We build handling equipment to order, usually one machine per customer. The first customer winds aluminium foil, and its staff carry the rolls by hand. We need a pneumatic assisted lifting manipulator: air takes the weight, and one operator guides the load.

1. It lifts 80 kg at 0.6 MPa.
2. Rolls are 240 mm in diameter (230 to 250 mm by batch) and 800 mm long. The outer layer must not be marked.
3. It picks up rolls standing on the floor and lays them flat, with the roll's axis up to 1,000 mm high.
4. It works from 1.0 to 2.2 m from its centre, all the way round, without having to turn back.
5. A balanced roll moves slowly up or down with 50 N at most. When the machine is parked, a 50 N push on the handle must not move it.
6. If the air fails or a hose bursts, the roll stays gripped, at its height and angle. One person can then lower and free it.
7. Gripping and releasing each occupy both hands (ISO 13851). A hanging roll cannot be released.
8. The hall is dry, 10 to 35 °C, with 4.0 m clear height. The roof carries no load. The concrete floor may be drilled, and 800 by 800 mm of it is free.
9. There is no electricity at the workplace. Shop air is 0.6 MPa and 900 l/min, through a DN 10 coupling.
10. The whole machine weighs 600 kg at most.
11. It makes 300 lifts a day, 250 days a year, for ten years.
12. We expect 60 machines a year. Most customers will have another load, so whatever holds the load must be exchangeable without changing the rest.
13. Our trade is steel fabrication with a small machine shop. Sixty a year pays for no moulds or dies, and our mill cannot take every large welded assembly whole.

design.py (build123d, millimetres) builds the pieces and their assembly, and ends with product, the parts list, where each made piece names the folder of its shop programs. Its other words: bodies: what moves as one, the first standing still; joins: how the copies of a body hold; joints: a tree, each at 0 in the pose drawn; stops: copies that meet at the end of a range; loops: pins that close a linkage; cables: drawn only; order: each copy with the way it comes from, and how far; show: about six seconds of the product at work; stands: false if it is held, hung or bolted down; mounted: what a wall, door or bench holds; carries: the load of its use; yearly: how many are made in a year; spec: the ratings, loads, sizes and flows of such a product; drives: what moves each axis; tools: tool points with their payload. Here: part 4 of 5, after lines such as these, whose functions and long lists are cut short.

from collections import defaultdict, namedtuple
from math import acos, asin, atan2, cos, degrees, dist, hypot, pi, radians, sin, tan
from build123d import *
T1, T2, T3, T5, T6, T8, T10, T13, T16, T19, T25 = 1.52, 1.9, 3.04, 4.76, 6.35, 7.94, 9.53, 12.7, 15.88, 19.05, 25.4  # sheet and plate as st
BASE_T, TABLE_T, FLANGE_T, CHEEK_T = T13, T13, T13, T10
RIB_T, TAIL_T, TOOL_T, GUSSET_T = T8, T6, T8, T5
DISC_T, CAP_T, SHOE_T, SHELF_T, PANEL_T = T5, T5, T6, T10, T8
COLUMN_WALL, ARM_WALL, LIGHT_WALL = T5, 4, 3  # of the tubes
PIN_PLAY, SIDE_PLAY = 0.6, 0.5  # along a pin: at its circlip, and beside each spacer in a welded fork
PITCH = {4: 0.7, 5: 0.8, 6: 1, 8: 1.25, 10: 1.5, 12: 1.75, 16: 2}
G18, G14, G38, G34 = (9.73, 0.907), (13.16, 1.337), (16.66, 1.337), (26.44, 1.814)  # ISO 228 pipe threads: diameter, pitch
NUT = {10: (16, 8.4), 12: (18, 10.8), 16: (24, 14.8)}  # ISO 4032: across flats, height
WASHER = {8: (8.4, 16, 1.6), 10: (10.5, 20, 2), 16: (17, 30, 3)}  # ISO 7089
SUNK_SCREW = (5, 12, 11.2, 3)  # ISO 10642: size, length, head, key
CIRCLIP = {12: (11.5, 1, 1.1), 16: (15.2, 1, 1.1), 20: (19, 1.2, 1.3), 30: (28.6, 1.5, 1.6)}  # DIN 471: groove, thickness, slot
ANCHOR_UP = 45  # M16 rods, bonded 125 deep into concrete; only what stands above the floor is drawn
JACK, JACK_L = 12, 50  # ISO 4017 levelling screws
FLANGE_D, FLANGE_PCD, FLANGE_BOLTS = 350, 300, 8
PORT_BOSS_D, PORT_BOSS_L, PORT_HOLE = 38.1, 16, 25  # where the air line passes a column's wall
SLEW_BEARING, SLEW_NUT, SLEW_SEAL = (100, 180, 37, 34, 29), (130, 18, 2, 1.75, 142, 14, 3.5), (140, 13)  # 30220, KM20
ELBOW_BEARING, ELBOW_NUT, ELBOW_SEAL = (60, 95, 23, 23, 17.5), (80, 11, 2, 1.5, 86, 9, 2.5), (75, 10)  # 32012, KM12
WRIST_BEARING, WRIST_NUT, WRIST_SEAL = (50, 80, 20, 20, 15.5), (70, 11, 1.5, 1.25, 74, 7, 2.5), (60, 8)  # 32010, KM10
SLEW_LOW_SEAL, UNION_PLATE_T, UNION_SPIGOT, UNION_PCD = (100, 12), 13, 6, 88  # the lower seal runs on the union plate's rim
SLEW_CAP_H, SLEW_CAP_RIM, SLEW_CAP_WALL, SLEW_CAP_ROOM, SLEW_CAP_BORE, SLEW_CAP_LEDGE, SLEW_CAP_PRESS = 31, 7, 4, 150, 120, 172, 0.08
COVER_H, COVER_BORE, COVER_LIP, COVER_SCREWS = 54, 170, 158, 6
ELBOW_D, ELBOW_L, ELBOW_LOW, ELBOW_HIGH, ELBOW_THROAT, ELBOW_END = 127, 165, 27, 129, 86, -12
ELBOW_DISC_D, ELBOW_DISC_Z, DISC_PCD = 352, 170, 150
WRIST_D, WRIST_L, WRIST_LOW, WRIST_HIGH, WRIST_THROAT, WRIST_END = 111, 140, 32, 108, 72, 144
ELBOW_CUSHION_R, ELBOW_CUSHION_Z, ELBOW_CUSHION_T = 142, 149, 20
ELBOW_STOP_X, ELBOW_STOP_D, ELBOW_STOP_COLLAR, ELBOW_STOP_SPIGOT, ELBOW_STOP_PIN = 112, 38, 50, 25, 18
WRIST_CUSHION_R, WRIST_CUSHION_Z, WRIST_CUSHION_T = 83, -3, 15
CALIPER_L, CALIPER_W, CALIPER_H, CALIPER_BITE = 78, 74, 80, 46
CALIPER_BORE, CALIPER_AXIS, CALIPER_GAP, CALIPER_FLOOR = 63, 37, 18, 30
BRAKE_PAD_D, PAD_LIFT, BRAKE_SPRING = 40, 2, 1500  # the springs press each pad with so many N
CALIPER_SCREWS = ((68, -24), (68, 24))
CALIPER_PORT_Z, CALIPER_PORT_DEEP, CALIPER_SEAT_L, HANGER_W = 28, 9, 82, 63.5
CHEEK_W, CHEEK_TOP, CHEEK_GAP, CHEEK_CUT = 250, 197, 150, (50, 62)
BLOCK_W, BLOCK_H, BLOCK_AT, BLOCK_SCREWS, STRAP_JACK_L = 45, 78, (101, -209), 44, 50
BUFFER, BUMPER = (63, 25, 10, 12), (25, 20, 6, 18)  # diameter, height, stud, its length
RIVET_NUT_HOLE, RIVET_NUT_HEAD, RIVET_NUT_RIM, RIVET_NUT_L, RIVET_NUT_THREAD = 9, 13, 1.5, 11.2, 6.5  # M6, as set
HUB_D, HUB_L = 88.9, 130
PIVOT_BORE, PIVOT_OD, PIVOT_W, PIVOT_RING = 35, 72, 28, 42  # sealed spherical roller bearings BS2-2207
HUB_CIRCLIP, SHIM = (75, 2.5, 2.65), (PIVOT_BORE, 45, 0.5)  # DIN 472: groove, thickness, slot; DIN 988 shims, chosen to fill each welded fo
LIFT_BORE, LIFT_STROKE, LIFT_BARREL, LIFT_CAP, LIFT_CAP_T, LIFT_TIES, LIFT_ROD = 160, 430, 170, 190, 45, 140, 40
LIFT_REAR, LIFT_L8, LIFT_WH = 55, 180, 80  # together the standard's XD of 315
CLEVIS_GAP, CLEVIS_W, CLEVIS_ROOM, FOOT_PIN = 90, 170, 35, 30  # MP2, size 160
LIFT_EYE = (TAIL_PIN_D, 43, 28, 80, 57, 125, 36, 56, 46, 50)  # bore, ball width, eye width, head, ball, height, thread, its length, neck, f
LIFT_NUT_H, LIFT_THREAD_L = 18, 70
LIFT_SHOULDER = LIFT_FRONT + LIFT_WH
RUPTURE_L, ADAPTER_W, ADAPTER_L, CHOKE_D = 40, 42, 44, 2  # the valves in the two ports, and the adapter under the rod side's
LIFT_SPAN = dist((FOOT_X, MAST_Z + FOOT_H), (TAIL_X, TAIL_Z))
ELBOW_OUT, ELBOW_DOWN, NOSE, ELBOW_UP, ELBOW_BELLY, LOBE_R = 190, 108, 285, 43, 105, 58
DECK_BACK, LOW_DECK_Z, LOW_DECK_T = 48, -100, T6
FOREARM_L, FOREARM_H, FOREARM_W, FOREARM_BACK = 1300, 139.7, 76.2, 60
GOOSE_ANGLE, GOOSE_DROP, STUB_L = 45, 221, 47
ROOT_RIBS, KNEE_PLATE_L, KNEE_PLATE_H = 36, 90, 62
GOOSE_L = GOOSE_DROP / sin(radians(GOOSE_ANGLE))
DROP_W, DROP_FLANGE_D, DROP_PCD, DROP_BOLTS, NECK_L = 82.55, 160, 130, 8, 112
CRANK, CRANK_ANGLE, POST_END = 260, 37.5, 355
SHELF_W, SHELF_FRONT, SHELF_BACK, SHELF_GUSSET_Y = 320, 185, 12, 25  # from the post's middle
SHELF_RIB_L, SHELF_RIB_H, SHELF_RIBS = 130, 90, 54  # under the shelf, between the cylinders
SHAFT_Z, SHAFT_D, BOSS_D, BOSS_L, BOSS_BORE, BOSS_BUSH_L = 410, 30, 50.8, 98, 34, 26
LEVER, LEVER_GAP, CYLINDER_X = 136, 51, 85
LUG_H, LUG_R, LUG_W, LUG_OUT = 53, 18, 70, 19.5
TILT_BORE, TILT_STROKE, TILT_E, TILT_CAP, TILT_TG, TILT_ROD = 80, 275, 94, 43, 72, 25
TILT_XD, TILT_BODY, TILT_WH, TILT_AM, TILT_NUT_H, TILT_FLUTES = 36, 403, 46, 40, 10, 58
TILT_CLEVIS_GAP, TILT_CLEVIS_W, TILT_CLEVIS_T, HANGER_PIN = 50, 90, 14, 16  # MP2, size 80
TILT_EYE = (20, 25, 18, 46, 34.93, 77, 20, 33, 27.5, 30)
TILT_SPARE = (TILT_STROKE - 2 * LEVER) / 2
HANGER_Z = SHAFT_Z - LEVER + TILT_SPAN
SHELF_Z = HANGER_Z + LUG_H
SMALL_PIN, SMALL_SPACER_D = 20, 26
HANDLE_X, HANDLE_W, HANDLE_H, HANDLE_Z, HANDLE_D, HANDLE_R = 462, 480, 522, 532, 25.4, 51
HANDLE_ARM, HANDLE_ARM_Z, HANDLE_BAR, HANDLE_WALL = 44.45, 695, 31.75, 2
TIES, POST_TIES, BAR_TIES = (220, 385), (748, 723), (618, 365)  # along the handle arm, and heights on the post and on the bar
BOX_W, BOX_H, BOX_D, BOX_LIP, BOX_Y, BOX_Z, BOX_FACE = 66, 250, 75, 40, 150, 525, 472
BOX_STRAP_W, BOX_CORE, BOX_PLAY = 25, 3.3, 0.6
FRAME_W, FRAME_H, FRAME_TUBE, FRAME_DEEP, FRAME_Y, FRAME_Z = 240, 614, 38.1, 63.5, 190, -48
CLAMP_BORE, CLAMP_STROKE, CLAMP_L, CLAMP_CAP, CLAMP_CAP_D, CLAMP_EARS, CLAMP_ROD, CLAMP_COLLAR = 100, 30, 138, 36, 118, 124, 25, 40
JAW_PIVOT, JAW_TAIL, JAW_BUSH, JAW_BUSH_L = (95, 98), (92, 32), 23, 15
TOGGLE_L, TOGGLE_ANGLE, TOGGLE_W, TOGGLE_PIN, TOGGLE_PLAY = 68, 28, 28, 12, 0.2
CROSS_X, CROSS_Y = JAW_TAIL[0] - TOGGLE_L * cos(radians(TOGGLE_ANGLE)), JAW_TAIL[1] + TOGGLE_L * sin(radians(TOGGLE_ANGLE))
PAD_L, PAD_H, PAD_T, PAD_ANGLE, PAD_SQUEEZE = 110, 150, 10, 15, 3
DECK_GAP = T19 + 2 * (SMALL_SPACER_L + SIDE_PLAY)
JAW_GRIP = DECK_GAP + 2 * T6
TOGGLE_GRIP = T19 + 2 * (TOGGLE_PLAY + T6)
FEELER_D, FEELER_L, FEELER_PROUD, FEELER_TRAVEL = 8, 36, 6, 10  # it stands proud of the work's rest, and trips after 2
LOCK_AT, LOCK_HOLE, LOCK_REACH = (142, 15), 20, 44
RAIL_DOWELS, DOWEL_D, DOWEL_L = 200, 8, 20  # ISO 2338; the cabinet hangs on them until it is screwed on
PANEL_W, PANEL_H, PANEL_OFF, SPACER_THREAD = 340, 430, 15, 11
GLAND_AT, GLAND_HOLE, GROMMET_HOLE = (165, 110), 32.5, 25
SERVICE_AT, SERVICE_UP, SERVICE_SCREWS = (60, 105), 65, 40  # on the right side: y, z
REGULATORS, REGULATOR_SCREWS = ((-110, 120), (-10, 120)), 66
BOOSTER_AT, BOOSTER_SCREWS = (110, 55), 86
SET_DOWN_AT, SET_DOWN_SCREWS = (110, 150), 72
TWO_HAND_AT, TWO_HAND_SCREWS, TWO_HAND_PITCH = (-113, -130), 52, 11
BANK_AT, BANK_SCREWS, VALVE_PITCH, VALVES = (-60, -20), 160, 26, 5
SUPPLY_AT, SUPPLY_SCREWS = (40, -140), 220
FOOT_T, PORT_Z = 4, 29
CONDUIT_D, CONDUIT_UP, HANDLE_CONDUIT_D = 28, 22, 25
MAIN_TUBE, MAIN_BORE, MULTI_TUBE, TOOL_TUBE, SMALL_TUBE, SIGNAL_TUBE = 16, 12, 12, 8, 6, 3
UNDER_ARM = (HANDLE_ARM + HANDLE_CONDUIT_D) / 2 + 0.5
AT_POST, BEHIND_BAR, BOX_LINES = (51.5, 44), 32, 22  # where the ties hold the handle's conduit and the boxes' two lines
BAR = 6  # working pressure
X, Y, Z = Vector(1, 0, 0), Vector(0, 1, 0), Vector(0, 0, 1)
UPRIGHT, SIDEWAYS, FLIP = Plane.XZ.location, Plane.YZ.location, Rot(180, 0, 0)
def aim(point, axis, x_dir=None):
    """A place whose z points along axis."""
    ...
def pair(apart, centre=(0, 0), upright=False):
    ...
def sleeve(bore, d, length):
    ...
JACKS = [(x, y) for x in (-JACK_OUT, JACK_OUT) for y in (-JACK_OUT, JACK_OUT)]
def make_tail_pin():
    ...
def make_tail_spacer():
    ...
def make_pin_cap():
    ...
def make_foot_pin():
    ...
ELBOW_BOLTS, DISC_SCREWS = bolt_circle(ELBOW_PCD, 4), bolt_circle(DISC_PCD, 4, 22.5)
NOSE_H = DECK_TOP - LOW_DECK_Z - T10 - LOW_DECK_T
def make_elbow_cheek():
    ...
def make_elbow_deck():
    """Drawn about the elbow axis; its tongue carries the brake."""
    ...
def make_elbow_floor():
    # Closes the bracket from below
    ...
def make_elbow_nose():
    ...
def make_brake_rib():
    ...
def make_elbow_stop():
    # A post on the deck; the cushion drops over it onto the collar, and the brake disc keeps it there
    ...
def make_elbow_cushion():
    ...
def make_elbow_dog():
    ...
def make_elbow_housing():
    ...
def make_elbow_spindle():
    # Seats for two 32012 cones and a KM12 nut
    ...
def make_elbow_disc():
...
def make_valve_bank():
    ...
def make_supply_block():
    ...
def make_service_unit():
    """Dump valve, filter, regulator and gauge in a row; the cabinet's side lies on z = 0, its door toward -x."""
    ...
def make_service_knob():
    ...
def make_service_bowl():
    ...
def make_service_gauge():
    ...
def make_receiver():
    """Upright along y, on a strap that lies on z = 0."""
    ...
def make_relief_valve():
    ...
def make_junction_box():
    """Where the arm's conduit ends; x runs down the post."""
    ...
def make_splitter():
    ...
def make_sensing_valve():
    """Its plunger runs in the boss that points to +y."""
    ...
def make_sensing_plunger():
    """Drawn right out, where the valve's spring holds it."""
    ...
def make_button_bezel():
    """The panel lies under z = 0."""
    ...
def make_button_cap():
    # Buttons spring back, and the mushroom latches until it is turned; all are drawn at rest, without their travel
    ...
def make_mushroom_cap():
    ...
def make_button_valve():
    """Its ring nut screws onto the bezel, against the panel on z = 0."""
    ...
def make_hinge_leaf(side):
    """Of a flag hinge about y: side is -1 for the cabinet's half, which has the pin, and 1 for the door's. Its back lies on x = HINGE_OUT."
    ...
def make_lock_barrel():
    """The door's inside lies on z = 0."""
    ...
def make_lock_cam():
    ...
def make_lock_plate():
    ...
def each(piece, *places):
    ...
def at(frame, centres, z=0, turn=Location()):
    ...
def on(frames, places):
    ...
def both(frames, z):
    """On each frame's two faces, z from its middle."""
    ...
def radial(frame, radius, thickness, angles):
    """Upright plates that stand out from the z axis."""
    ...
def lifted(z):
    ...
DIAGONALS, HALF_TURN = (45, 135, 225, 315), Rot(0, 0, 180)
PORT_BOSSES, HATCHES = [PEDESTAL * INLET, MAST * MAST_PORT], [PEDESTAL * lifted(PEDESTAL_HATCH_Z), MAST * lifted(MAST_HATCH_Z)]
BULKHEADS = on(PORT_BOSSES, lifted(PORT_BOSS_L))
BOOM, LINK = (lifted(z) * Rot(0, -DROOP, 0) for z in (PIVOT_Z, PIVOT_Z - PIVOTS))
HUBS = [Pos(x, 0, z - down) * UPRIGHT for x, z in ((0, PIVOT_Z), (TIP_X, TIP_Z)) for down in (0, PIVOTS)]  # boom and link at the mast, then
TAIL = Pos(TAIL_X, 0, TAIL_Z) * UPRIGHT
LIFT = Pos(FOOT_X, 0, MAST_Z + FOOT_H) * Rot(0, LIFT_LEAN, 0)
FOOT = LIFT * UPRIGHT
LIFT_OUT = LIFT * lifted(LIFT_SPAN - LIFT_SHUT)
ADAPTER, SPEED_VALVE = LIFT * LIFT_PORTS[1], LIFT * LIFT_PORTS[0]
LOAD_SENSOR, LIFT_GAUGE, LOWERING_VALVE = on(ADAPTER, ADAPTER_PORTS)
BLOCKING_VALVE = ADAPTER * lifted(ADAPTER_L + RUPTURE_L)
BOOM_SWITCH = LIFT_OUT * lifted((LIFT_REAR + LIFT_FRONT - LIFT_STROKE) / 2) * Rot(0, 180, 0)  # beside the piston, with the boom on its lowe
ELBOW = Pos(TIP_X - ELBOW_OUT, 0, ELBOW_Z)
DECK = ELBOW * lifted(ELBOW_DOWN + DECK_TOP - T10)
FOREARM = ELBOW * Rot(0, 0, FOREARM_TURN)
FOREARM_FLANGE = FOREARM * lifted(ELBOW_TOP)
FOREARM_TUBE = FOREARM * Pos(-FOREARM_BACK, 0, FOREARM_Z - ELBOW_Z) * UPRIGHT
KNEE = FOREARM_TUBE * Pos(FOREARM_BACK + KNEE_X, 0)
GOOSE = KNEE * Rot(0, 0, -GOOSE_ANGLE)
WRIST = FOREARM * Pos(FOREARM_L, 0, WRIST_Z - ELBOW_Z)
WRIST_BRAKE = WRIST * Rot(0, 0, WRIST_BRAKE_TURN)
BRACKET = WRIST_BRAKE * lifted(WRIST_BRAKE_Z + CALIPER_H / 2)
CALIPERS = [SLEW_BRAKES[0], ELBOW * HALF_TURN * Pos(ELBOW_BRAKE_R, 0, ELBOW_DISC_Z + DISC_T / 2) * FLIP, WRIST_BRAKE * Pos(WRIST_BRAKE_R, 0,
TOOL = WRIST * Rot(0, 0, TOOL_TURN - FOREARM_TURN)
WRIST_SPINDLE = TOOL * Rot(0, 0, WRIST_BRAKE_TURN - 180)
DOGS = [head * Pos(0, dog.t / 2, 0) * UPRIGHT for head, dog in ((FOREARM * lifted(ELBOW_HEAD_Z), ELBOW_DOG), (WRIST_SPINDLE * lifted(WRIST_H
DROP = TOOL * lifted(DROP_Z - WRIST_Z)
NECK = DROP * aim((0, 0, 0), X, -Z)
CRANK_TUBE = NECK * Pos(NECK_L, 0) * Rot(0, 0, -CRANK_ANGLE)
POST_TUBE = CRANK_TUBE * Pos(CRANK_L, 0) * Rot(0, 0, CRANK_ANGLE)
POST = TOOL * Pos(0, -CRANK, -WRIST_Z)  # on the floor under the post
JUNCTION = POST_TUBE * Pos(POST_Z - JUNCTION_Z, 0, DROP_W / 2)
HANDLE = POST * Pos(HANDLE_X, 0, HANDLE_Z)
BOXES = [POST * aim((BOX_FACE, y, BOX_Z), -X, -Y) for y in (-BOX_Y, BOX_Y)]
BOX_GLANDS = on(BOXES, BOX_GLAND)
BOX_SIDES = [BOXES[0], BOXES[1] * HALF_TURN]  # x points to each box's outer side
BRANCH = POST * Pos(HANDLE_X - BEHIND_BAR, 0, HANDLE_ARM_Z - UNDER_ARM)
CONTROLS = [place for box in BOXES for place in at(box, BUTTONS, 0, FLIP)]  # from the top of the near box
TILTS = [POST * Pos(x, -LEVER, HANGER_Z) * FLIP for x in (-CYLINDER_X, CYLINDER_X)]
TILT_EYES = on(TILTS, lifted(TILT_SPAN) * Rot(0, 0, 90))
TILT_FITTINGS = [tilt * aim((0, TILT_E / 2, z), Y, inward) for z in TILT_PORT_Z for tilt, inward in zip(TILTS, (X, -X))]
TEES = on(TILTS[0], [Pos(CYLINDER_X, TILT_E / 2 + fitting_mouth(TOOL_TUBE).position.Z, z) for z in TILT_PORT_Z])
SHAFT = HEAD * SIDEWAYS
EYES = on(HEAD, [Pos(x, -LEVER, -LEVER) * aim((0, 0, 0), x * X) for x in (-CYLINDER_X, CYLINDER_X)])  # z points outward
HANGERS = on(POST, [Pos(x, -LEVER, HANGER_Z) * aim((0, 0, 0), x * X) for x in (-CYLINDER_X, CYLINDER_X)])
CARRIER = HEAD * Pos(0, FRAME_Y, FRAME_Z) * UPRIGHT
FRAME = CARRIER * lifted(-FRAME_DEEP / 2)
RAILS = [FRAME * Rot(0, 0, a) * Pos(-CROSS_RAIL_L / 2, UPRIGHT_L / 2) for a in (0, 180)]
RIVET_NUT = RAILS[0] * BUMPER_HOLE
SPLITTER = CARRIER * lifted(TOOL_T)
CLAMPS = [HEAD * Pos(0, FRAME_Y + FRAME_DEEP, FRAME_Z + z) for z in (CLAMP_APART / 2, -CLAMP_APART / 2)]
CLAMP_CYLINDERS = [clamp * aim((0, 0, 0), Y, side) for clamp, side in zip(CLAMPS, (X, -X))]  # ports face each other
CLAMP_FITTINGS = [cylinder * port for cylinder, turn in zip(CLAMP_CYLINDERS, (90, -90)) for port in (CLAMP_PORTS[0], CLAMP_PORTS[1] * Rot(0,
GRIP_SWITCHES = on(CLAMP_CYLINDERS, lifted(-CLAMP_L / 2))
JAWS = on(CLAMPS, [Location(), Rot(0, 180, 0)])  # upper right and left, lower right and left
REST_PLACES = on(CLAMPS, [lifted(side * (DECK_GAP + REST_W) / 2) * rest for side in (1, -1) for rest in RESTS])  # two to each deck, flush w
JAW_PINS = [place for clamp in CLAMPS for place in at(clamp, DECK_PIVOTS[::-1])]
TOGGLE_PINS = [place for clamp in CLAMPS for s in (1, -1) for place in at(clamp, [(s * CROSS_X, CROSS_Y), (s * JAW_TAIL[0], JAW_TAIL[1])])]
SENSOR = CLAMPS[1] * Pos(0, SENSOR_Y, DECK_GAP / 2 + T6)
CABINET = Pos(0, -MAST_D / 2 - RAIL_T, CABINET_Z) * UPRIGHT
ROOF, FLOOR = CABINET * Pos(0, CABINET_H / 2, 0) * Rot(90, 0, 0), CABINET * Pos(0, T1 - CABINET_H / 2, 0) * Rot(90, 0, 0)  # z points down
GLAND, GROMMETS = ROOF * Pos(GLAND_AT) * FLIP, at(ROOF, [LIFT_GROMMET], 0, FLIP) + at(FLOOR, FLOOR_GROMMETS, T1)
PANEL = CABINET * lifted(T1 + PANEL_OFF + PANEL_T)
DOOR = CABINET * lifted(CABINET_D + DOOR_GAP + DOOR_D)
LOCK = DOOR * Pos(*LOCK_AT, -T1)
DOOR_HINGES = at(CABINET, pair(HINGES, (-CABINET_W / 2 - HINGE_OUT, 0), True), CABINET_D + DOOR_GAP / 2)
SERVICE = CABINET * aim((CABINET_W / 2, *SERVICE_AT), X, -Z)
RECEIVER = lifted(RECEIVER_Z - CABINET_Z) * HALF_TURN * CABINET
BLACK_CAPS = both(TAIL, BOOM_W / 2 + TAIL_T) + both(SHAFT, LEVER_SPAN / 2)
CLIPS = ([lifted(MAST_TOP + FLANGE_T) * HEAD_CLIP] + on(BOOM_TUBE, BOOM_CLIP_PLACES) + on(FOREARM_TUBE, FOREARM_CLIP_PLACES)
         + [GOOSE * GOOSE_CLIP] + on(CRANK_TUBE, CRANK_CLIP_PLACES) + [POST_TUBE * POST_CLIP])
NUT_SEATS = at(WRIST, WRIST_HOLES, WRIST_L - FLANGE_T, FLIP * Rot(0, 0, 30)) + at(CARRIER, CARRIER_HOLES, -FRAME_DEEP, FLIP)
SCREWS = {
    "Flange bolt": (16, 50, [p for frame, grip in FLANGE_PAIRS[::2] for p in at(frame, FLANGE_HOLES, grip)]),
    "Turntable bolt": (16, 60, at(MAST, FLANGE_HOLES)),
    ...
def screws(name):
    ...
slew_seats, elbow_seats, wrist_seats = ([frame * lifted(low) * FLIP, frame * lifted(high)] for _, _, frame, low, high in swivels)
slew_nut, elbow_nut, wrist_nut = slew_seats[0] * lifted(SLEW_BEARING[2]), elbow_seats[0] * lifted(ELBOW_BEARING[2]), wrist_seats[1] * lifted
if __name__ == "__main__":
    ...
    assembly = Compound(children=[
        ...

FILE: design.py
        LIFT_OUT * make_lift_rod(),  # Lift rod-1
        SPEED_VALVE * make_rupture_valve(),  # Speed valve-1
        SPEED_VALVE * lifted(RUPTURE_L) * make_silencer(),  # Silencer-1
        ADAPTER * make_port_adapter(),  # Port adapter-1
        LOAD_SENSOR * make_load_sensor(),  # Load sensor-1
        LIFT_GAUGE * make_lift_gauge(),  # Lift gauge-1
        LOWERING_VALVE * make_lowering_valve(),  # Lowering valve-1
        BOOM_SWITCH * make_piston_switch(*LIFT_TUBE, 16),  # Boom switch-1
        ADAPTER * lifted(ADAPTER_L) * make_rupture_valve(),  # Rupture valve-1
        BLOCKING_VALVE * make_blocking_valve(),  # Blocking valve-1
        FOOT * lifted(CLEVIS_W / 2) * make_foot_pin(),  # Foot pin-1
        FOOT * FLIP * lifted(CLEVIS_W / 2 + PIN_PLAY) * make_circlip(FOOT_PIN),  # Foot circlip-1
        LIFT_OUT * lifted(LIFT_SHOULDER) * make_nut(LIFT_EYE[6], 55, LIFT_NUT_H),  # Lift rod nut-1
        LIFT * lifted(LIFT_SPAN) * make_rod_eye(LIFT_EYE),  # Lift eye-1
        LIFT * lifted(LIFT_SPAN) * make_eye_ball(LIFT_EYE),  # Lift eye ball-1
        TAIL * make_tail_pin(),  # Tail pin-1
        *each(make_tail_spacer(), both(TAIL, LIFT_EYE[1] / 2)),  # Tail spacer
        *each(make_pin_cap(), BLACK_CAPS),  # Black pin cap

        *each(make_elbow_cheek(), on(HUBS[2], [lifted(CHEEK_GAP / 2), lifted(-CHEEK_GAP / 2 - CHEEK_T)])),  # Elbow cheek
        DECK * make_elbow_deck(),  # Elbow deck-1
        ELBOW * lifted(ELBOW_DOWN + LOW_DECK_Z) * make_elbow_floor(),  # Elbow floor-1
        DECK * Pos(ELBOW_OUT - NOSE, 0, -NOSE_H / 2) * SIDEWAYS * make_elbow_nose(),  # Elbow nose-1
        *each(make_brake_rib(), radial(DECK * FLIP, NOSE - ELBOW_OUT, T6, [180]), radial(BRACKET * lifted(T10), WRIST_D / 2, T6, [0])),  # Brake rib
        DECK * Pos(ELBOW_STOP_X, 0, T10) * make_elbow_stop(),  # Elbow stop-1
        ELBOW * lifted(ELBOW_CUSHION_Z) * make_elbow_cushion(),  # Elbow cushion-1
        ELBOW * make_elbow_housing(),  # Elbow housing-1
        *each(make_bearing_cup(ELBOW_BEARING), elbow_seats),  # Elbow cup
        *each(make_bearing_cone(ELBOW_BEARING), elbow_seats),  # Elbow cone
        ELBOW * lifted(ELBOW_L) * FLIP * make_shaft_seal(ELBOW_SEAL, ELBOW_BEARING[1]),  # Elbow seal-1
        FOREARM * make_elbow_spindle(),  # Elbow spindle-1
        FOREARM * lifted(ELBOW_DISC_Z) * make_elbow_disc(),  # Elbow disc-1
        *each(make_sunk_screw(*SUNK_SCREW), at(FOREARM, DISC_SCREWS, ELBOW_DISC_Z, FLIP)),  # Disc screw
        DOGS[0] * make_elbow_dog(),  # Elbow dog-1
        *screws("Elbow dog screw"),  # Elbow dog screw
        elbow_nut * make_tab_washer(ELBOW_BEARING, ELBOW_NUT),  # Elbow tab washer-1
        elbow_nut * lifted(ELBOW_NUT[3]) * make_locknut(ELBOW_BEARING, ELBOW_NUT),  # Elbow locknut-1
        ELBOW * make_elbow_cap(),  # Elbow cap-1
        *screws("Grease cap screw"),  # Grease cap screw

        FOREARM_FLANGE * make_forearm_flange(),  # Forearm flange-1
        *screws("Forearm screw"),  # Forearm screw
        FOREARM_TUBE * make_forearm_tube(),  # Forearm tube-1
        FOREARM_TUBE * aim((0, 0, 0), -X, Z) * make_forearm_end(),  # Forearm end-1
        GOOSE * make_gooseneck(),  # Gooseneck-1
        *each(make_knee_plate(), on(KNEE, [lifted(FOREARM_W / 2), lifted(-FOREARM_W / 2 - T3)])),  # Knee plate
        GOOSE * Pos(GOOSE_L, 0) * Rot(0, 0, GOOSE_ANGLE - 90) * make_gooseneck_stub(),  # Gooseneck stub-1
        WRIST * lifted(WRIST_L) * make_gooseneck_flange(),  # Gooseneck flange-1
        *each(make_gooseneck_rib(), *[radial(flange * lifted(FLANGE_T), FOREARM_W / 2, RIB_T, (90, 270)) for flange in (*at(FOREARM_FLANGE, pair(ROOT_RIBS)), WRIST * lifted(WRIST_L))]),  # Gooseneck rib
        WRIST * make_wrist_housing(),  # Wrist housing-1
        radial(BRACKET * FLIP, WRIST_D / 2, T8, [0])[0] * make_wrist_stop(),  # Wrist stop-1
        WRIST_BRAKE * lifted(WRIST_CUSHION_Z) * make_wrist_cushion(),  # Wrist cushion-1
        BRACKET * make_wrist_bracket(),  # Wrist bracket-1
        *screws("Wrist bolt"),  # Wrist bolt
        *each(make_washer(*WASHER[10]), NUT_SEATS),  # Nut washer
        *each(make_stiff_nut(), on(NUT_SEATS, lifted(WASHER[10][2]))),  # Stiff nut
        *each(make_bearing_cup(WRIST_BEARING), wrist_seats),  # Wrist cup
        *each(make_bearing_cone(WRIST_BEARING), wrist_seats),  # Wrist cone
        WRIST * make_shaft_seal(WRIST_SEAL, WRIST_BEARING[1]),  # Wrist seal-1
        WRIST_SPINDLE * make_wrist_spindle(),  # Wrist spindle-1
        DOGS[1] * make_wrist_dog(),  # Wrist dog-1
        *screws("Wrist dog screw"),  # Wrist dog screw
        wrist_nut * make_tab_washer(WRIST_BEARING, WRIST_NUT),  # Wrist tab washer-1
        wrist_nut * lifted(WRIST_NUT[3]) * make_locknut(WRIST_BEARING, WRIST_NUT),  # Wrist locknut-1
        DROP * lifted(FLANGE_T) * make_wrist_disc(),  # Wrist disc-1

        DROP * make_drop_flange(),  # Drop flange-1
        *screws("Drop arm screw"),  # Drop arm screw
        NECK * make_drop_neck(),  # Drop neck-1
        *each(make_drop_rib(), radial(DROP * FLIP, DROP_W / 2, T6, (0, 90, 180, 270))),  # Drop rib
        CRANK_TUBE * make_drop_crank(),  # Drop crank-1
        POST_TUBE * make_post(),  # Post-1
        POST * lifted(POST_END - T5) * make_post_end(),  # Post end-1
        SHAFT * lifted(-BOSS_L / 2) * make_tilt_boss(),  # Tilt boss-1
        *each(make_flanged_bush(), both(SHAFT, BOSS_L / 2)),  # Tilt bush
        POST * lifted(SHELF_Z) * make_shelf(),  # Shelf-1
        *each(make_shelf_gusset(), radial(POST * Pos(0, -SHELF_GUSSET_Y, SHELF_Z + SHELF_T), DROP_W / 2, RIB_T, (0, 180))),  # Shelf gusset
        *each(make_shelf_rib(), *[radial(place, DROP_W / 2, RIB_T, [90]) for place in at(POST, pair(SHELF_RIBS), SHELF_Z, FLIP)]),  # Shelf rib
        *each(make_cylinder_lug(), on(POST, [Pos(x + side, -LEVER, HANGER_Z) * SIDEWAYS * lifted(-T10 / 2) for x in (-CYLINDER_X, CYLINDER_X) for side in (-LUG_OUT, LUG_OUT)])),  # Cylinder lug
        JUNCTION * make_junction_box(),  # Junction box-1
        *screws("Junction screw"),  # Junction screw
        *each(make_conduit_clip(), CLIPS),  # Conduit clip
        *each(make_pan_screw(5, 10, 9.5, 3.7), on(CLIPS, lifted(FOOT_T))),  # Clip screw

        POST * Pos(DROP_W / 2, 0, HANDLE_ARM_Z) * UPRIGHT * make_handle_arm(),  # Handle arm-1
        HANDLE * lifted(-HANDLE_BAR_L / 2) * aim((0, 0, 0), X, Z) * make_handle_bar(),  # Handle bar-1
        *each(make_handle_bar_end(), both(HANDLE, HANDLE_BAR_L / 2)),  # Handle bar end
        *each(make_handle_bow(), on([HANDLE * HALF_TURN, HANDLE], Pos(0, HANDLE_BAR / 2, 0) * SIDEWAYS)),  # Handle bow
        *each(make_box_strap(), *[both(POST * Pos(BOX_FACE - BOX_STRAP_W / 2, s * (HANDLE_BAR + BOX_STRAP_L) / 2, BOX_Z), BOX_H / 2) for s in (-1, 1)]),  # Box strap
        *each(make_button_box(), BOXES),  # Button box
        *each(make_button_box_cover(), on(BOX_SIDES, Pos(-BOX_PLAY / 2, 0, BOX_D) * FLIP)),  # Button box cover
        *each(make_pan_screw(4.2, 9.5, 8, 3.5), on(BOX_SIDES, box_screws(BOX_W / 2 + T2))),  # Box screw
        *each(make_button_bezel(), CONTROLS[:5], CONTROLS[6:]),  # Button bezel
        *each(make_button_cap(), [CONTROLS[k] for k in (0, 1, 3)]),  # Green button
        *each(make_button_cap(), [CONTROLS[k] for k in (2, 4, 6, 7)]),  # Red button
        *each(make_button_valve(), on(CONTROLS[:5] + CONTROLS[6:], FLIP * lifted(T2))),  # Button valve
        CONTROLS[5] * make_button_bezel(),  # Stop bezel-1
        CONTROLS[5] * make_mushroom_cap(),  # Stop button-1
        CONTROLS[5] * FLIP * lifted(T2) * make_button_valve(),  # Stop valve-1
        BRANCH * make_branch(),  # Branch-1
        *each(make_conduit_gland(20, MULTI_TUBE), BOX_GLANDS),  # Box gland
        *each(make_nut(20, 26, 6), on(BOX_GLANDS, FLIP * lifted(T2))),  # Box gland nut
        *each(cable_tie(HANDLE_ARM, LIGHT_WALL, (0, UNDER_ARM, HANDLE_CONDUIT_D)), on(POST, [Pos(x, 0, HANDLE_ARM_Z) * SIDEWAYS * HALF_TURN for x in TIES])),  # Cable tie
        *each(cable_tie(DROP_W, ARM_WALL, (*AT_POST, HANDLE_CONDUIT_D)), on(POST, [lifted(z) for z in POST_TIES])),  # Post tie
        *each(cable_tie(HANDLE_BAR, LIGHT_WALL, *[(*p, MULTI_TUBE) for p in pair(BOX_LINES, (0, BEHIND_BAR))]), on(POST, [Pos(HANDLE_X, 0, z) * Rot(0, 0, 90) for z in BAR_TIES])),  # Bar tie

        *each(make_tilt_cylinder(), TILTS),  # Tilt cylinder
        *each(make_tilt_clevis(), TILTS),  # Tilt clevis
        *screws("Clevis screw"),  # Clevis screw
        *each(make_tilt_rod(), on(TILTS, lifted(TILT_STROKE - TILT_SPARE))),  # Tilt rod
        *each(make_check_valve(G38, TOOL_TUBE), TILT_FITTINGS),  # Tilt fitting
        *each(make_tee(), TEES),  # Tee
        *each(make_hanger_pin(), on(HANGERS, lifted(TILT_CLEVIS_W / 2))),  # Hanger pin
        *each(make_circlip(HANGER_PIN), on(HANGERS, FLIP * lifted(TILT_CLEVIS_W / 2 + PIN_PLAY))),  # Hanger circlip
        *each(make_nut(TILT_EYE[6], 30, TILT_NUT_H), on(TILT_EYES, lifted(-TILT_EYE[5] - TILT_NUT_H))),  # Tilt rod nut
        *each(make_rod_eye(TILT_EYE), TILT_EYES),  # Tilt eye
        *each(make_eye_ball(TILT_EYE), TILT_EYES),  # Tilt eye ball
        *each(make_eye_pin(), on(EYES, lifted(LEVER_GAP / 2 + TOOL_T))),  # Eye pin
        *each(make_small_spacer(), both(EYES, (TILT_EYE[1] + SIDE_PLAY) / 2), both(JAW_PINS, (T19 + SIDE_PLAY) / 2)),  # Small spacer
        *each(make_circlip(SMALL_PIN), on(EYES, FLIP * lifted(LEVER_GAP / 2 + TOOL_T + PIN_PLAY)), on(JAW_PINS, FLIP * lifted(JAW_GRIP / 2 + PIN_PLAY))),  # Circlip

        *each(make_tilt_lever(), on(SHAFT, [lifted(x + side) for x in (-CYLINDER_X, CYLINDER_X) for side in (-LEVER_GAP / 2 - TOOL_T, LEVER_GAP / 2)])),  # Tilt lever
        CARRIER * make_lever_carrier(),  # Lever carrier-1
        SHAFT * make_tilt_shaft(),  # Tilt shaft-1

        *each(make_frame_upright(), [FRAME * Rot(0, 0, a) * Pos(-UPRIGHT_L / 2, CROSS_RAIL_L / 2) for a in (90, 270)]),  # Frame upright
        *each(make_frame_rail(), RAILS),  # Frame rail
        *each(make_crush_sleeve(), at(CARRIER, CARRIER_HOLES, -FRAME_DEEP)),  # Crush sleeve
        *screws("Carrier bolt"),  # Carrier bolt
        RIVET_NUT * make_rivet_nut(),  # Rivet nut-1
        RIVET_NUT * lifted(RIVET_NUT_RIM) * make_buffer_plate(BUMPER),  # Bumper plate-1
        RIVET_NUT * lifted(RIVET_NUT_RIM) * make_buffer_rubber(BUMPER),  # Bumper-1
        SPLITTER * make_splitter(),  # Splitter-1
        *screws("Splitter screw"),  # Splitter screw
        *each(make_clamp_plate(), CLAMP_CYLINDERS),  # Clamp plate
        *each(make_clamp_deck(), on(CLAMPS, [lifted(DECK_GAP / 2), lifted(-DECK_GAP / 2 - T6)])),  # Clamp deck
        *each(make_rest_plate(), on(REST_PLACES, SIDEWAYS * lifted(-SHOE_T))),  # Rest plate
        *each(make_rest_pad(), on(REST_PLACES, SIDEWAYS * lifted(-SHOE_T - PAD_T))),  # Rest pad
        *each(make_clamp_cylinder(), CLAMP_CYLINDERS),  # Clamp cylinder
        *each(make_clamp_rod(), CLAMP_CYLINDERS),  # Clamp rod
        *screws("Clamp screw"),  # Clamp screw
        *each(make_check_valve(G14, SMALL_TUBE), CLAMP_FITTINGS[::2]),  # Clamp check valve
        *each(make_double_fitting(G14, SMALL_TUBE), CLAMP_FITTINGS[1::2]),  # Clamp fitting
        *each(make_piston_switch(*CLAMP_TUBE, 10), GRIP_SWITCHES),  # Grip switch
        *each(make_crosshead(), on(CLAMPS, Pos(0, CROSS_Y, -T19 / 2))),  # Crosshead
        *screws("Crosshead screw"),  # Crosshead screw
        *each(make_toggle_link(), both(on(JAWS, Pos(CROSS_X, CROSS_Y) * Rot(0, 0, -TOGGLE_ANGLE)), T19 / 2 + TOGGLE_PLAY)),  # Toggle link
        *each(make_toggle_pin(), on(TOGGLE_PINS, lifted(TOGGLE_GRIP / 2))),  # Toggle pin
        *each(make_circlip(TOGGLE_PIN), on(TOGGLE_PINS, FLIP * lifted(TOGGLE_GRIP / 2 + PIN_PLAY))),  # Toggle circlip
        *each(make_jaw(), on(JAWS, lifted(-T19 / 2))),  # Jaw
        *each(make_jaw_shoe(), on(JAWS, SHOE * SIDEWAYS * lifted(-SHOE_T))),  # Jaw shoe
        *each(make_jaw_pad(), on(JAWS, SHOE * SIDEWAYS * lifted(-SHOE_T - PAD_T))),  # Jaw pad
        *each(sleeve(SMALL_PIN, JAW_BUSH, JAW_BUSH_L), on(JAW_PINS, lifted(-JAW_BUSH_L / 2))),  # Jaw bush
        *each(make_jaw_pin(), on(JAW_PINS, lifted(JAW_GRIP / 2))),  # Jaw pin
        SENSOR * make_sensing_valve(),  # Sensing valve-1
        SENSOR * FEELER_AXIS * make_sensing_plunger(),  # Sensing plunger-1
        *screws("Sensor screw"),  # Sensor screw

        CABINET * make_cabinet_wrap(),  # Cabinet wrap-1
        ROOF * make_cabinet_roof(),  # Cabinet roof-1
        FLOOR * make_cabinet_floor(),  # Cabinet floor-1
        DOOR * FLIP * make_cabinet_door(),  # Cabinet door-1
        *each(make_hinge_leaf(-1), DOOR_HINGES),  # Hinge pin leaf
        *each(make_hinge_leaf(1), DOOR_HINGES),  # Hinge door leaf
        LOCK * make_lock_barrel(),  # Lock barrel-1
        LOCK * make_lock_cam(),  # Lock cam-1
        LOCK * lifted(T1) * make_lock_plate(),  # Lock plate-1
        GLAND * make_conduit_gland(32, CONDUIT_D),  # Roof gland-1
        GLAND * FLIP * lifted(T1) * make_nut(32, 41, 7),  # Roof gland nut-1
        *each(make_grommet(), GROMMETS),  # Grommet
        *each(make_panel_spacer(), at(CABINET, CABINET_SCREWS, T1)),  # Panel spacer
        PANEL * lifted(-PANEL_T) * make_valve_panel(),  # Valve panel-1
        *screws("Cabinet screw"),  # Cabinet screw
        *each(make_regulator(), at(PANEL, REGULATORS)),  # Balance regulator
        PANEL * Pos(BOOSTER_AT) * make_booster(),  # Booster-1
        PANEL * Pos(SET_DOWN_AT) * make_set_down_valve(),  # Set-down valve-1
        PANEL * Pos(BANK_AT) * make_valve_bank(),  # Valve bank-1
        PANEL * Pos(SUPPLY_AT) * make_supply_block(),  # Supply block-1
        PANEL * Pos(TWO_HAND_AT) * make_two_hand_block(),  # Two-hand block-1
        *screws("Valve screw"),  # Valve screw
        SERVICE * make_service_unit(),  # Service unit-1
        SERVICE * aim((0, 33, 36), Y) * make_service_knob(),  # Service knob-1
        SERVICE * aim((0, -33, 36), -Y) * make_service_bowl(),  # Service bowl-1
        SERVICE * aim((-65, 0, 36), -X) * make_service_gauge(),  # Service gauge-1
        *screws("Service screw"),  # Service screw
        RECEIVER * make_receiver(),  # Receiver-1
        RECEIVER * RELIEF_PORT * make_relief_valve(),  # Relief valve-1
        *screws("Receiver screw"),  # Receiver screw
    ])

# ================================================================ the pieces
def made(material, finish, names):
    return {name: {"folder": name.lower().replace(" ", "_"), "material": material, "finish": finish} for name in names.split(", ")}


def thread(male, size, start, end):
    d, pitch = size if isinstance(size, tuple) else (size, PITCH[size])
    return {"male": male, "d": d, "pitch": pitch, "from": list(start), "to": list(end)}


def stud(size, length):
    return thread(True, size, (0, 0, 0), (0, 0, -length))


def bore(size, place, depth):
    return thread(False, size, place.position, (place * lifted(-depth)).position)


def bought(name, material, finish, grams, *threads, **more):
    return {"bought": name, "material": material, "finish": finish, "grams": grams, **({"threads": list(threads)} if threads else {}), **more}


def shaft_seal(seal, housing, grams):
    return bought(f"rotary shaft seal {seal[0]} x {housing} x {seal[1]}, type A, nbr", "rubber", "black rubber", grams)


def swivel_parts(joint, code, bearing, nut, number, seal, housing, grams):
    name, nut_thread = f"taper roller bearing {code}, {bearing[0]} x {bearing[1]} x {bearing[2]}", (bearing[0], nut[2])
    return {f"{joint} cup": bought(name, "bearing steel 100Cr6", "ground steel", grams[0]),
            f"{joint} cone": bought(name, "bearing steel 100Cr6", "ground steel", grams[1]),
            f"{joint} locknut": bought(f"locknut DIN 981 KM{number}, M{bearing[0]} x {nut[2]}", "steel C45", "blackened steel", grams[2], bore(nut_thread, lifted(nut[1]), nut[1])),
            f"{joint} tab washer": bought(f"tab washer DIN 5406 MB{number}", "steel DC01", "steel", grams[3]),
            f"{joint} seal": shaft_seal(seal, housing, grams[4])}


YELLOW, BLACK, GREY, WHITE = "#f4c81e paint", "blackened steel", "#c9c8c2 paint", "#e6e7ea paint"
LIFT_UNIT = f"ISO 15552 tie-rod air cylinder {LIFT_BORE} x {LIFT_STROKE}, low friction, magnetic piston, rear clevis MP2, 11.3 kN pull at {BAR} bar"
TILT_UNIT = f"ISO 15552 air cylinder {TILT_BORE} x {TILT_STROKE}, 3016 N at {BAR} bar"
CLAMP_UNIT = f"short-stroke air cylinder {CLAMP_BORE} x {CLAMP_STROKE}, magnetic piston, female rod, 4418 N pull at {BAR} bar"
BRAKE_UNIT = f"spring-applied, air-released disc brake: caliper with a {CALIPER_BORE} mm cylinder and a pad on each side, {BRAKE_SPRING} N, free from 5.2 bar"
SENSOR_UNIT = f"3/2 plunger valve, 3 mm tube, spring return, trips after 2 of its {FEELER_TRAVEL} mm of travel"
STOP_UNIT = "emergency-stop mushroom head 22 mm, latching, turn to release"
SERVICE_UNIT = "air service unit G1/2, 3500 l/min: lockable dump valve, 5 um filter, regulator and gauge"
PIVOT_UNIT, UNION_UNIT = f"sealed spherical roller bearing BS2-2207-2RS, {PIVOT_BORE} x {PIVOT_OD} x {PIVOT_W}, C0 85 kN", f"rotary air union G3/4, {MAIN_TUBE} mm tube"
BIG_EYE, SMALL_EYE = "female rod end M36 x 2, bore 35, 150 kN", "female rod end M20 x 1.5, right-hand, bore 20, 42.5 kN"
BUTTON_UNIT, HINGE_UNIT, LOCK_UNIT = "push-button head 22 mm", "cranked lift-off hinge 50 x 10, to weld", "quarter-turn cam lock, rear-mounted"
BUFFER_UNIT = "polyurethane stop buffer {} x {}, stud M{} x {}, 95 Shore A, 8 kN/mm, 45 kN".format(*BUFFER)
BUMPER_UNIT = "rubber stop buffer {} x {}, stud M{} x {}".format(*BUMPER)
M36, M20, M32, LOCK_THREAD = (36, 2), (20, 1.5), (32, 1.5), (LOCK_HOLE - 1, 1)
COMPOSITE = "mild steel strip with sintered bronze and PTFE lining"

pieces = {
    **made("mild steel S235", YELLOW, "Base plate, Pedestal, Base gusset, Pedestal flange, Flange rib, Port boss, Slew housing, Caliper hanger, Turntable, Mast flange, Cylinder spine, "
           "Foot boss, Mast rail, Receiver pad, Head flange, Head cheek, Head roof, Levelling strap, Levelling block, Pin cap, Elbow pin cap, Elbow cheek, Elbow deck, "
           "Elbow floor, Elbow nose, Brake rib, Elbow stop, Elbow housing, Forearm flange, Forearm end, Knee plate, Gooseneck flange, Gooseneck rib, Wrist housing, Wrist stop, Wrist bracket, "
           "Drop flange, Drop rib, Post end, Tilt boss, Shelf gusset, Shelf rib, Cylinder lug, Handle arm, Handle bar, Handle bar end, Handle bow, Box strap, Lever carrier, "
           "Frame upright, Frame rail, Clamp plate, Clamp deck, Rest plate, Jaw shoe"),
    **made("structural steel S355", YELLOW, "Housing flange, Mast, Stop plate, Boom tube, Link tube, Pivot hub, Tail plate, Tail web, Forearm tube, Gooseneck, Gooseneck stub, Drop neck, Drop crank, "
           "Post, Shelf, Tilt lever, Crush sleeve, Jaw"),
    **made("structural steel S355", "zinc steel", "Spindle flange, Union plate, Slew disc, Elbow disc, Wrist disc, Crosshead, Toggle link"),
    **made("structural steel S355", BLACK, "Elbow dog, Wrist dog"),
    **made("alloy steel 42CrMo4", BLACK, "Slew spindle, Elbow spindle, Wrist spindle"),
    **made("steel C45", BLACK, "Head pin, Elbow pin, Tail pin, Tilt shaft, Hanger pin, Eye pin, Jaw pin, Toggle pin"),
    **made("steel C45", "zinc steel", "Foot pin"),
    **made("mild steel S235", BLACK, "Hub sleeve, Hub spacer, Tail spacer, Small spacer"),
    **made("aluminium 6061-T6", YELLOW, "Slew cover"),
    **made("aluminium 6061-T6", "black anodised aluminium", "Elbow cap"),
    **made("aluminium 6061-T6", "aluminium", "Slew cap"),
    **made("steel DC01", YELLOW, "Pedestal hatch, Mast hatch, Button box, Button box cover"),
    **made("steel DC01", GREY, "Cabinet wrap, Cabinet roof, Cabinet floor, Cabinet door"),
    **made("aluminium 5052-H32", "aluminium", "Valve panel"),
    **made("rubber NBR", "black rubber", "Jaw pad, Rest pad, Elbow cushion, Wrist cushion"),
    "Black pin cap": {"folder": "pin_cap", "material": "mild steel S235", "finish": "black paint"},

    **{name: {"bought": f"ISO4762 M{size}x{length}", "finish": BLACK} for name, (size, length, _) in SCREWS.items()},
    "Anchor": {"bought": f"ROD M16x{ANCHOR_UP}"},
    "Anchor washer": {"bought": "ISO7089 M16"},
    "Anchor nut": {"bought": "ISO4032 M16"},
    "Levelling screw": {"bought": f"ISO4017 M{JACK}x{JACK_L}"},
    "Levelling nut": {"bought": f"ISO4032 M{JACK}"},
    "Flange nut": {"bought": "ISO4032 M16", "finish": BLACK},
    "Strap washer": {"bought": "ISO7089 M8", "finish": BLACK},
    "Nut washer": {"bought": "ISO7089 M10", "finish": BLACK},
    "Stiff nut": bought("prevailing-torque nut ISO 7040 M10, class 10", "steel", BLACK, 12, bore(10, lifted(NUT[10][1] + 3.5), NUT[10][1] + 3.5)),
    "Disc screw": {"bought": "ISO10642 M{}x{}".format(*SUNK_SCREW), "finish": BLACK},
    "Cabinet dowel": {"bought": f"ISO2338 {DOWEL_D}x{DOWEL_L}"},
    "Strap jack": {"bought": f"ISO4026 M8x{STRAP_JACK_L}", "finish": BLACK},
    "Clip screw": {"bought": "ISO7045 M5x10", "finish": BLACK},
    "Hatch screw": {"bought": "ISO7045 M4x8", "finish": BLACK},
    "Box screw": {"bought": "TAPPING 4.2x9.5", "finish": BLACK},
    "Panel spacer": bought(f"hexagon spacer M8 x {PANEL_OFF}, male and female, 13 across flats", "zinc steel", "zinc steel", 17, stud(8, SPACER_THREAD), bore(8, lifted(PANEL_OFF), SPACER_THREAD)),
    **{name: bought("shaft circlip DIN 471 {} x {}".format(d, CIRCLIP[d][1]), "spring steel", BLACK, grams, flexible=True)
       for name, d, grams in (("Foot circlip", FOOT_PIN, 3.3), ("Circlip", SMALL_PIN, 1.3), ("Hanger circlip", HANGER_PIN, 0.7), ("Toggle circlip", TOGGLE_PIN, 0.5))},
    "Hub circlip": bought("bore circlip DIN 472 {} x {}, groove {} x {}".format(PIVOT_OD, HUB_CIRCLIP[1], *HUB_CIRCLIP[::2]), "spring steel", BLACK, 18, flexible=True),
    "Shim": bought("shim ring {} x {} x {}, steel, DIN 988".format(*SHIM), "steel", "steel", 2.5),
    "Rivet nut": bought("steel rivet nut M6, as set in a 3 mm wall", "zinc steel", "zinc steel", 4, bore(6, lifted(RIVET_NUT_THREAD - RIVET_NUT_L), RIVET_NUT_THREAD)),

    **swivel_parts("Slew", 30220, SLEW_BEARING, SLEW_NUT, 20, SLEW_SEAL, COVER_BORE, (1204, 2446, 700, 70, 190)),
    "Slew lower seal": shaft_seal(SLEW_LOW_SEAL, SLEW_CAP_BORE, 80),
    **swivel_parts("Elbow", 32012, ELBOW_BEARING, ELBOW_NUT, 12, ELBOW_SEAL, ELBOW_BEARING[1], (190, 400, 170, 22, 55)),
    **swivel_parts("Wrist", 32010, WRIST_BEARING, WRIST_NUT, 10, WRIST_SEAL, WRIST_BEARING[1], (125, 250, 140, 16, 39)),
    "Pivot outer ring": bought(PIVOT_UNIT, "bearing steel 100Cr6", "ground steel", 380),
    "Pivot inner ring": bought(PIVOT_UNIT, "bearing steel 100Cr6", "ground steel", 140),
    "Jaw bush": bought(f"wrapped composite bush {SMALL_PIN} x {JAW_BUSH} x {JAW_BUSH_L}", COMPOSITE, "tin-plated steel", 11),
    **{name: bought(f"flanged composite bush {SHAFT_D} x {BOSS_BORE} x {BOSS_BUSH_L}, flange 42", COMPOSITE, "tin-plated steel", 46) for name in ("Foot bush", "Tilt bush")},
    "Grease nipple": bought("cone-head lubricator M6 x 1", "zinc steel", "zinc steel", 3, stud(6, 5.5)),
    "Buffer plate": bought(BUFFER_UNIT, "zinc steel", "zinc steel", 56, stud(*BUFFER[2:])),
    "Buffer": bought(BUFFER_UNIT, "polyurethane rubber", "black rubber", 84),
    "Bumper plate": bought(BUMPER_UNIT, "zinc steel", "zinc steel", 10, stud(*BUMPER[2:])),
    "Bumper": bought(BUMPER_UNIT, "rubber", "black rubber", 10),

    "Lift rear cap": bought(LIFT_UNIT, "aluminium", "black paint", 3600, bore(G34, LIFT_PORTS[0], PORT_DEEP + 4), *[bore(16, Pos(*p, LIFT_REAR + LIFT_CAP_T), 34) for p in LIFT_TIE_HOLES]),
    "Lift barrel": bought(LIFT_UNIT, "aluminium", "anodised aluminium", 3500),
    "Lift tie rod": bought(LIFT_UNIT, "zinc steel", "zinc steel", 930, thread(True, 16, (0, 0, 34 - LIFT_TIE_L), (0, 0, -LIFT_TIE_L))),
    "Lift front cap": bought(LIFT_UNIT, "aluminium", "black paint", 2800, bore(G34, LIFT_PORTS[1], PORT_DEEP + 4)),
    "Lift rod": bought(LIFT_UNIT, "chromed steel C45", "chrome", 8200, thread(True, M36, (0, 0, LIFT_SHOULDER), (0, 0, LIFT_SHOULDER + LIFT_THREAD_L))),
    "Lift rod nut": bought("thin nut ISO 8675 M36 x 2", "zinc steel", "zinc steel", 220, bore(M36, lifted(LIFT_NUT_H), LIFT_NUT_H)),
    "Lift eye": bought(BIG_EYE, "zinc steel", "zinc steel", 1300, bore(M36, lifted(-LIFT_EYE[5]) * FLIP, LIFT_EYE[7])),
    "Lift eye ball": bought(BIG_EYE, "bearing steel", "chrome", 370),
    **{name: bought(f"{kind}, resets itself", "brass", "nickel", 210, stud(G34, PORT_DEEP), bore(G34, lifted(RUPTURE_L), PORT_DEEP + 4))
       for name, kind in (("Rupture valve", "two-way hose rupture valve G3/4, shuts at 1000 l/min either way"), ("Speed valve", "excess-flow valve G3/4, shuts at 200 l/min out of the cylinder"))},
    "Blocking valve": bought(f"pilot-operated blocking valve G3/4, {MAIN_TUBE} mm tube, 6 mm pilot with a 3 mm branch", "brass", "nickel", 340, stud(G34, PORT_DEEP)),
    "Port adapter": bought(f"gauge adapter G3/4, male and female, with three G1/8 side ports behind {CHOKE_D} mm chokes", "aluminium", "anodised aluminium", 165,
                           stud(G34, PORT_DEEP), bore(G34, lifted(ADAPTER_L), PORT_DEEP + 2), *[bore(G18, port, 9) for port in ADAPTER_PORTS]),
    "Load sensor": bought("pneumatic threshold valve G1/8, 3/2, 3 mm tube, passes under its set pressure of 1 to 6 bar", "aluminium", "light grey", 60, stud(G18, 8)),
    "Lift gauge": bought("pressure gauge 40 mm, 0 to 10 bar, G1/8 at the back", "steel", "black paint", 60, stud(G18, 8)),
    "Lowering valve": bought("residual-pressure release valve G1/8, guarded push button, spring return", "brass", "nickel", 60, stud(G18, 8)),
    "Boom switch": bought("pneumatic cylinder switch, 3/2, 3 mm tube, shut while the piston is beside it, with a clamp for a 16 mm tie rod", "PA6", "black plastic", 45),
    "Grip switch": bought("pneumatic cylinder switch, 3/2, 3 mm tube, open over 13 mm of the piston's travel, with a clamp for a 10 mm tie rod", "PA6", "black plastic", 50),
    "Silencer": bought("silencer and breather filter G3/4", "brass", "brass", 90, stud(G34, PORT_DEEP)),
    "Tilt cylinder": bought(TILT_UNIT, "aluminium", WHITE, 3400, *[bore(G38, aim((0, TILT_E / 2, z), Y), PORT_DEEP) for z in TILT_PORT_Z], *[bore(10, Pos(*p, TILT_XD) * FLIP, 20) for p in TILT_SCREWS]),
    "Tilt clevis": bought("rear clevis ISO 15552 MP2, size 80", "aluminium", "black paint", 420),
    "Tilt rod": bought(TILT_UNIT, "chromed steel C45", "chrome", 1820, thread(True, M20, (0, 0, TILT_SHOULDER), (0, 0, TILT_SHOULDER + TILT_AM))),
    "Tilt rod nut": bought("thin nut ISO 8675 M20 x 1.5", "zinc steel", "zinc steel", 36, bore(M20, lifted(TILT_NUT_H), TILT_NUT_H)),
    "Tilt eye": bought(SMALL_EYE, "zinc steel", "zinc steel", 286, bore(M20, lifted(-TILT_EYE[5]) * FLIP, TILT_EYE[7])),
    "Tilt eye ball": bought(SMALL_EYE, "bearing steel", "chrome", 94),
    "Clamp cylinder": bought(CLAMP_UNIT, "aluminium", WHITE, 2300, *[bore(G14, port, PORT_DEEP) for port in CLAMP_PORTS], *[bore(10, Pos(p), 24) for p in CLAMP_SCREWS]),
    "Clamp rod": bought(CLAMP_UNIT, "chromed steel C45", "chrome", 900, bore(12, lifted(CLAMP_SHOULDER), 26)),
    "Caliper": bought(BRAKE_UNIT, "aluminium", WHITE, 880, bore(G18, CALIPER_PORT, CALIPER_PORT_DEEP), *[bore(8, Pos(*p, CALIPER_H / 2), 20) for p in CALIPER_SCREWS]),
    "Brake piston": bought(BRAKE_UNIT, "aluminium", "dark grey", 160),

    "Union stem": bought(UNION_UNIT, "stainless steel 304", "stainless steel 304", 210, thread(True, G34, (0, 0, 0), (0, 0, 16))),
    "Union case": bought(UNION_UNIT, "aluminium", "anodised aluminium", 160),
    "Bulkhead union": bought(f"push-in bulkhead union G3/4, {MAIN_TUBE} mm tube", "brass", "nickel", 150, stud(G34, PORT_BOSS_L)),
    "Brake fitting": bought("push-in elbow G1/8, 6 mm tube", "brass", "nickel", 14, stud(G18, 8)),
    "Brake tee": bought("push-in branch tee G1/8, 6 mm tube", "brass", "nickel", 20, stud(G18, 8)),
    "Brake banjo": bought("push-in double banjo G1/8, two 6 mm tubes", "brass", "nickel", 28, stud(G18, 8)),
    "Clamp check valve": bought("pilot-operated check valve with manual release G1/4, 6 mm tube, 3 mm pilot", "brass", "black plastic", 45, stud(G14, 8)),
    "Clamp fitting": bought("push-in double banjo G1/4, 6 mm and 3 mm tube", "brass", "black plastic", 32, stud(G14, 8)),
    "Tilt fitting": bought("pilot-operated check valve with flow control and manual release G3/8, 8 mm tube, 3 mm pilot", "brass", "nickel", 70, stud(G38, 8)),
    "Tee": bought("push-in tee, 8 mm tube, with two 3 mm branches", "PBT", "black plastic", 16),
    "Junction box": bought("tube junction box for two conduits, 15 ways", "PA6", "black plastic", 180),
    "Splitter": bought("distributor block, 9 push-in ports", "aluminium", "anodised aluminium", 160),
    "Sensing valve": bought(SENSOR_UNIT, "zinc", "black paint", 70),
    "Sensing plunger": bought(SENSOR_UNIT, "stainless steel 304", "stainless steel 304", 14),
    "Button bezel": bought(BUTTON_UNIT, "zinc", "#e8e8e8 plastic", 25, stud((22, 1), 14)),
    "Green button": bought(BUTTON_UNIT, "PA6", "#1f9d6b plastic", 4),
    "Red button": bought(BUTTON_UNIT, "PA6", "#c8202a plastic", 4),
    "Stop bezel": bought(STOP_UNIT, "zinc", "#e8e8e8 plastic", 25, stud((22, 1), 14)),
    "Stop button": bought(STOP_UNIT, "PA6", "#c8202a plastic", 12),
    "Stop valve": bought("3/2 panel valve for a 22 mm head, 3 mm tube, open at rest and venting when pressed, with a through port for the supply", "PA6", "black plastic", 45, bore((22, 1), lifted(13), 13)),
    "Button valve": bought("3/2 panel valve for a 22 mm head, 3 mm tube, with a plugged through port for the supply", "PA6", "black plastic", 45, bore((22, 1), lifted(13), 13)),
    "Balance regulator": bought("precision regulator 0.1 to 8 bar, relieving, with gauge", "zinc", "light grey", 420),
    "Booster": bought(f"volume booster 1:1, {MAIN_TUBE} mm tube, 2000 l/min, relieving, with a throttle in its pilot", "aluminium", "light grey", 650),
    "Set-down valve": bought(f"air-piloted 3/2 valve, spring return, open at rest, {MAIN_TUBE} mm tube, 3500 l/min, with a 2.5 mm bleed in its exhaust", "aluminium", "light grey", 400),
    "Two-hand block": bought("pneumatic two-hand control block, ISO 13851 type IIIA, both inputs within 0.5 s, 3 mm tube", "aluminium", "light grey", 200),
    "Valve bank": bought(f"manifold of {VALVES} air-piloted valves (5/3 exhaust centre for the tilt, 5/2 for the rest) with manual overrides, run latch, delay, interlock logic, a shuttle valve for grip and unload, and a 15-way tube connector", "aluminium", "light grey", 1500),
    "Supply block": bought("supply manifold with two check valves, pressure-sensing valve, piloted stop valve and manual vent", "aluminium", "anodised aluminium", 620),
    "Service unit": bought(SERVICE_UNIT, "aluminium", WHITE, 780, *[bore(6, Pos(*p) * FLIP, 6) for p in pair(SERVICE_SCREWS, (0, SERVICE_UP), True)]),
    "Service knob": bought(SERVICE_UNIT, "POM", "black plastic", 70),
    "Service bowl": bought(SERVICE_UNIT, "PC", "dark grey plastic", 90),
    "Service gauge": bought(SERVICE_UNIT, "steel", "black paint", 25),
    "Receiver": bought("air receiver 5 l, 11 bar", "aluminium", "aluminium", 1700, bore(G14, RELIEF_PORT, PORT_DEEP)),
    "Relief valve": bought("safety relief valve G1/4, opens at 8 bar", "brass", "brass", 55, stud(G14, 10)),

    "Conduit clip": bought(f"conduit clip {CONDUIT_D} mm, for an M5 screw", "PA6", "black plastic", 7),
    **{name: bought(f"cable tie 4.8 x {length}, nylon, 220 N", "PA6", "black plastic", grams, flexible=True) for name, length, grams in (("Cable tie", 250, 1.6), ("Post tie", 430, 2.8), ("Bar tie", 200, 1.3))},
    "Box gland": bought(f"tube gland M20 x 1.5, {MULTI_TUBE} mm multi-tube", "PA6", "black plastic", 14, stud(M20, 11)),
    "Branch": bought(f"conduit branch {HANDLE_CONDUIT_D} to 2 x {MULTI_TUBE} mm", "PA6", "black plastic", 22),
    "Coupler plug": bought(f"quick-coupling plug DN 10, {MAIN_TUBE} mm tube", "brass", "nickel", 75),
    "Box gland nut": bought("gland locknut M20 x 1.5", "PA6", "black plastic", 2, bore(M20, lifted(6), 6)),
    "Roof gland": bought(f"conduit gland M32 x 1.5, {CONDUIT_D} mm conduit", "PA6", "black plastic", 24, stud(M32, 11)),
    "Roof gland nut": bought("gland locknut M32 x 1.5", "PA6", "black plastic", 6, bore(M32, lifted(7), 7)),
    "Grommet": bought(f"rubber grommet for a {GROMMET_HOLE} mm hole, {GROMMET_HOLE} x {GROMMET_HOLE - 4}, 1.5 mm panel", "rubber", "black rubber", 2.3, flexible=True),
    "Hinge pin leaf": bought(HINGE_UNIT, "mild steel S235", GREY, 22),
    "Hinge door leaf": bought(HINGE_UNIT, "mild steel S235", GREY, 16),
    "Lock barrel": bought(LOCK_UNIT, "zinc", "chrome", 60, thread(True, LOCK_THREAD, (0, 0, 0), (0, 0, T1 + 6))),
    "Lock cam": bought(LOCK_UNIT, "zinc steel", "zinc steel", 38),
    "Lock plate": bought("lock escutcheon 26 x 84, threaded", "zinc", "chrome", 55, bore(LOCK_THREAD, lifted(6), 6)),
}
pieces["Base plate"]["threads"] = [bore(JACK, Pos(*p, BASE_T), BASE_T) for p in JACKS]

# ================================================================ order of assembly, with the bodies and joins that it builds up
bodies, joins = defaultdict(list), []


def n(name, first=1, last=None, step=1):
    return [f"{name}-{k}" for k in range(first, (last or first) + 1, step)]


def spot(frame, *point):
    return (frame * Pos(*point)).position if point else frame.position


def way(frame, axis=Z):
    return spot(frame, *axis) - frame.position


def way_in(source, travel, before):
    return {"path": [source * travel, *before]} if before else {"from": source, "travel": travel}


def put(body, copies, source, travel, moving=None, before=(), **held):
    """A step: copies of one body, and the moving parts of their units by body. before: earlier moves of the way in. held: the kind of join, and to which copies."""
    moving = moving or {}
    for name, members in {body: copies, **moving}.items():
        bodies[name] += members
    joins.extend([copy, other, kind] for kind, others in held.items() for copy in copies for other in others.split(", "))
    return {"put": copies + sum(moving.values(), []), **way_in(source, travel, before)}


def screw(body, name, first=1, last=None, before=()):
    _, length, places = SCREWS[name]
    return put(body, n(name, first, last or (len(places) if first == 1 else first)), way(places[first - 1]), length + 5, before=before)


def aside(name, source, travel, *steps, before=()):
    """What is built on the bench, and the step that brings it in."""
    return [{"group": name, "steps": flatten(steps)}, {"put": ["@" + name], **way_in(source, travel, before)}]


def flatten(steps):
    return [step for item in steps for step in (flatten(item) if isinstance(item, (list, tuple)) else [item])]


def swivel(joint, housing, fixed, turning):
    joins.extend([cone, f"{joint} spindle-1", "press"] for cone in n(f"{joint} cone", 1, 2))  # m6 seats
    return [put(fixed, n(f"{joint} cup", k), source, 80, {turning: n(f"{joint} cone", k)}, press=housing) for k, source in ((1, -Z), (2, Z))]


def locked(joint, body, source):
    return [put(body, n(f"{joint} {part}"), source, 45) for part in ("tab washer", "locknut")]


def hub(k, body, fork):
    """Filled on the bench, standing on end: the sleeve drops over the first spacer's nose."""
    def bearing(j, source):
        return [put(body, n("Hub circlip", j), source, 40), put(body, n("Pivot outer ring", j), source, 35, {fork: n("Pivot inner ring", j)}, press=f"Pivot hub-{k}"),
                aside(f"spacer {j}", source, 45, put(fork, n("Hub spacer", j), Z, 30), put(fork, n("Shim", j), -source, 45))]

    return [bearing(2 * k, Y), put(fork, n("Hub sleeve", k), -Y, HUB_L), bearing(2 * k - 1, -Y)]


def brake(k):
    """A caliper goes over its disc with air on it, which holds the pads back."""
    (name, body), source = BRAKED[k - 1], way(CALIPERS[k - 1], X)
    return [put(body, n("Caliper", k), source, 130, {f"{name} pad {side}": n("Brake piston", 2 * k - 2 + side) for side in (1, 2)}),
            put(body, [("Brake tee-1", "Brake banjo-1", *n("Brake fitting", 1, 2))[k - 1]], source, 15)]


def clips(body, *numbers):
    return [put(body, n(name, k), way(CLIPS[k - 1]), 40) for k in numbers for name in ("Conduit clip", "Clip screw")]


def flange_bolts(body, name, first_bolt, first_nut):
    return [[screw(body, name, first_bolt + j, first_bolt + j + 1), put(body, n("Flange nut", first_nut + j, first_nut + j + 1), -Z, 26)] for j in range(0, FLANGE_BOLTS, 2)]


def air_line_fittings(k, body, cover):
    outward = way(HATCHES[k - 1], Y)
    return [put(body, n("Bulkhead union", k), way(BULKHEADS[k - 1]), 40), put(body, n(cover), outward, 30), put(body, n("Hatch screw", 2 * k - 1, 2 * k), outward, 15)]


RIGHT, AHEAD, OUT = way(TOOL, X), way(TOOL, Y), way(BOOM, -X)
SIDES, LEVELS = ("left", "right"), ("upper", "lower")
BRAKED = (("slew", "mast"), ("elbow", "elbow"), ("wrist", "forearm"), ("far slew", "mast"))  # each caliper, and the body that carries it
JAW_NAMES = [f"{level} {side}" for level in LEVELS for side in SIDES[::-1]]
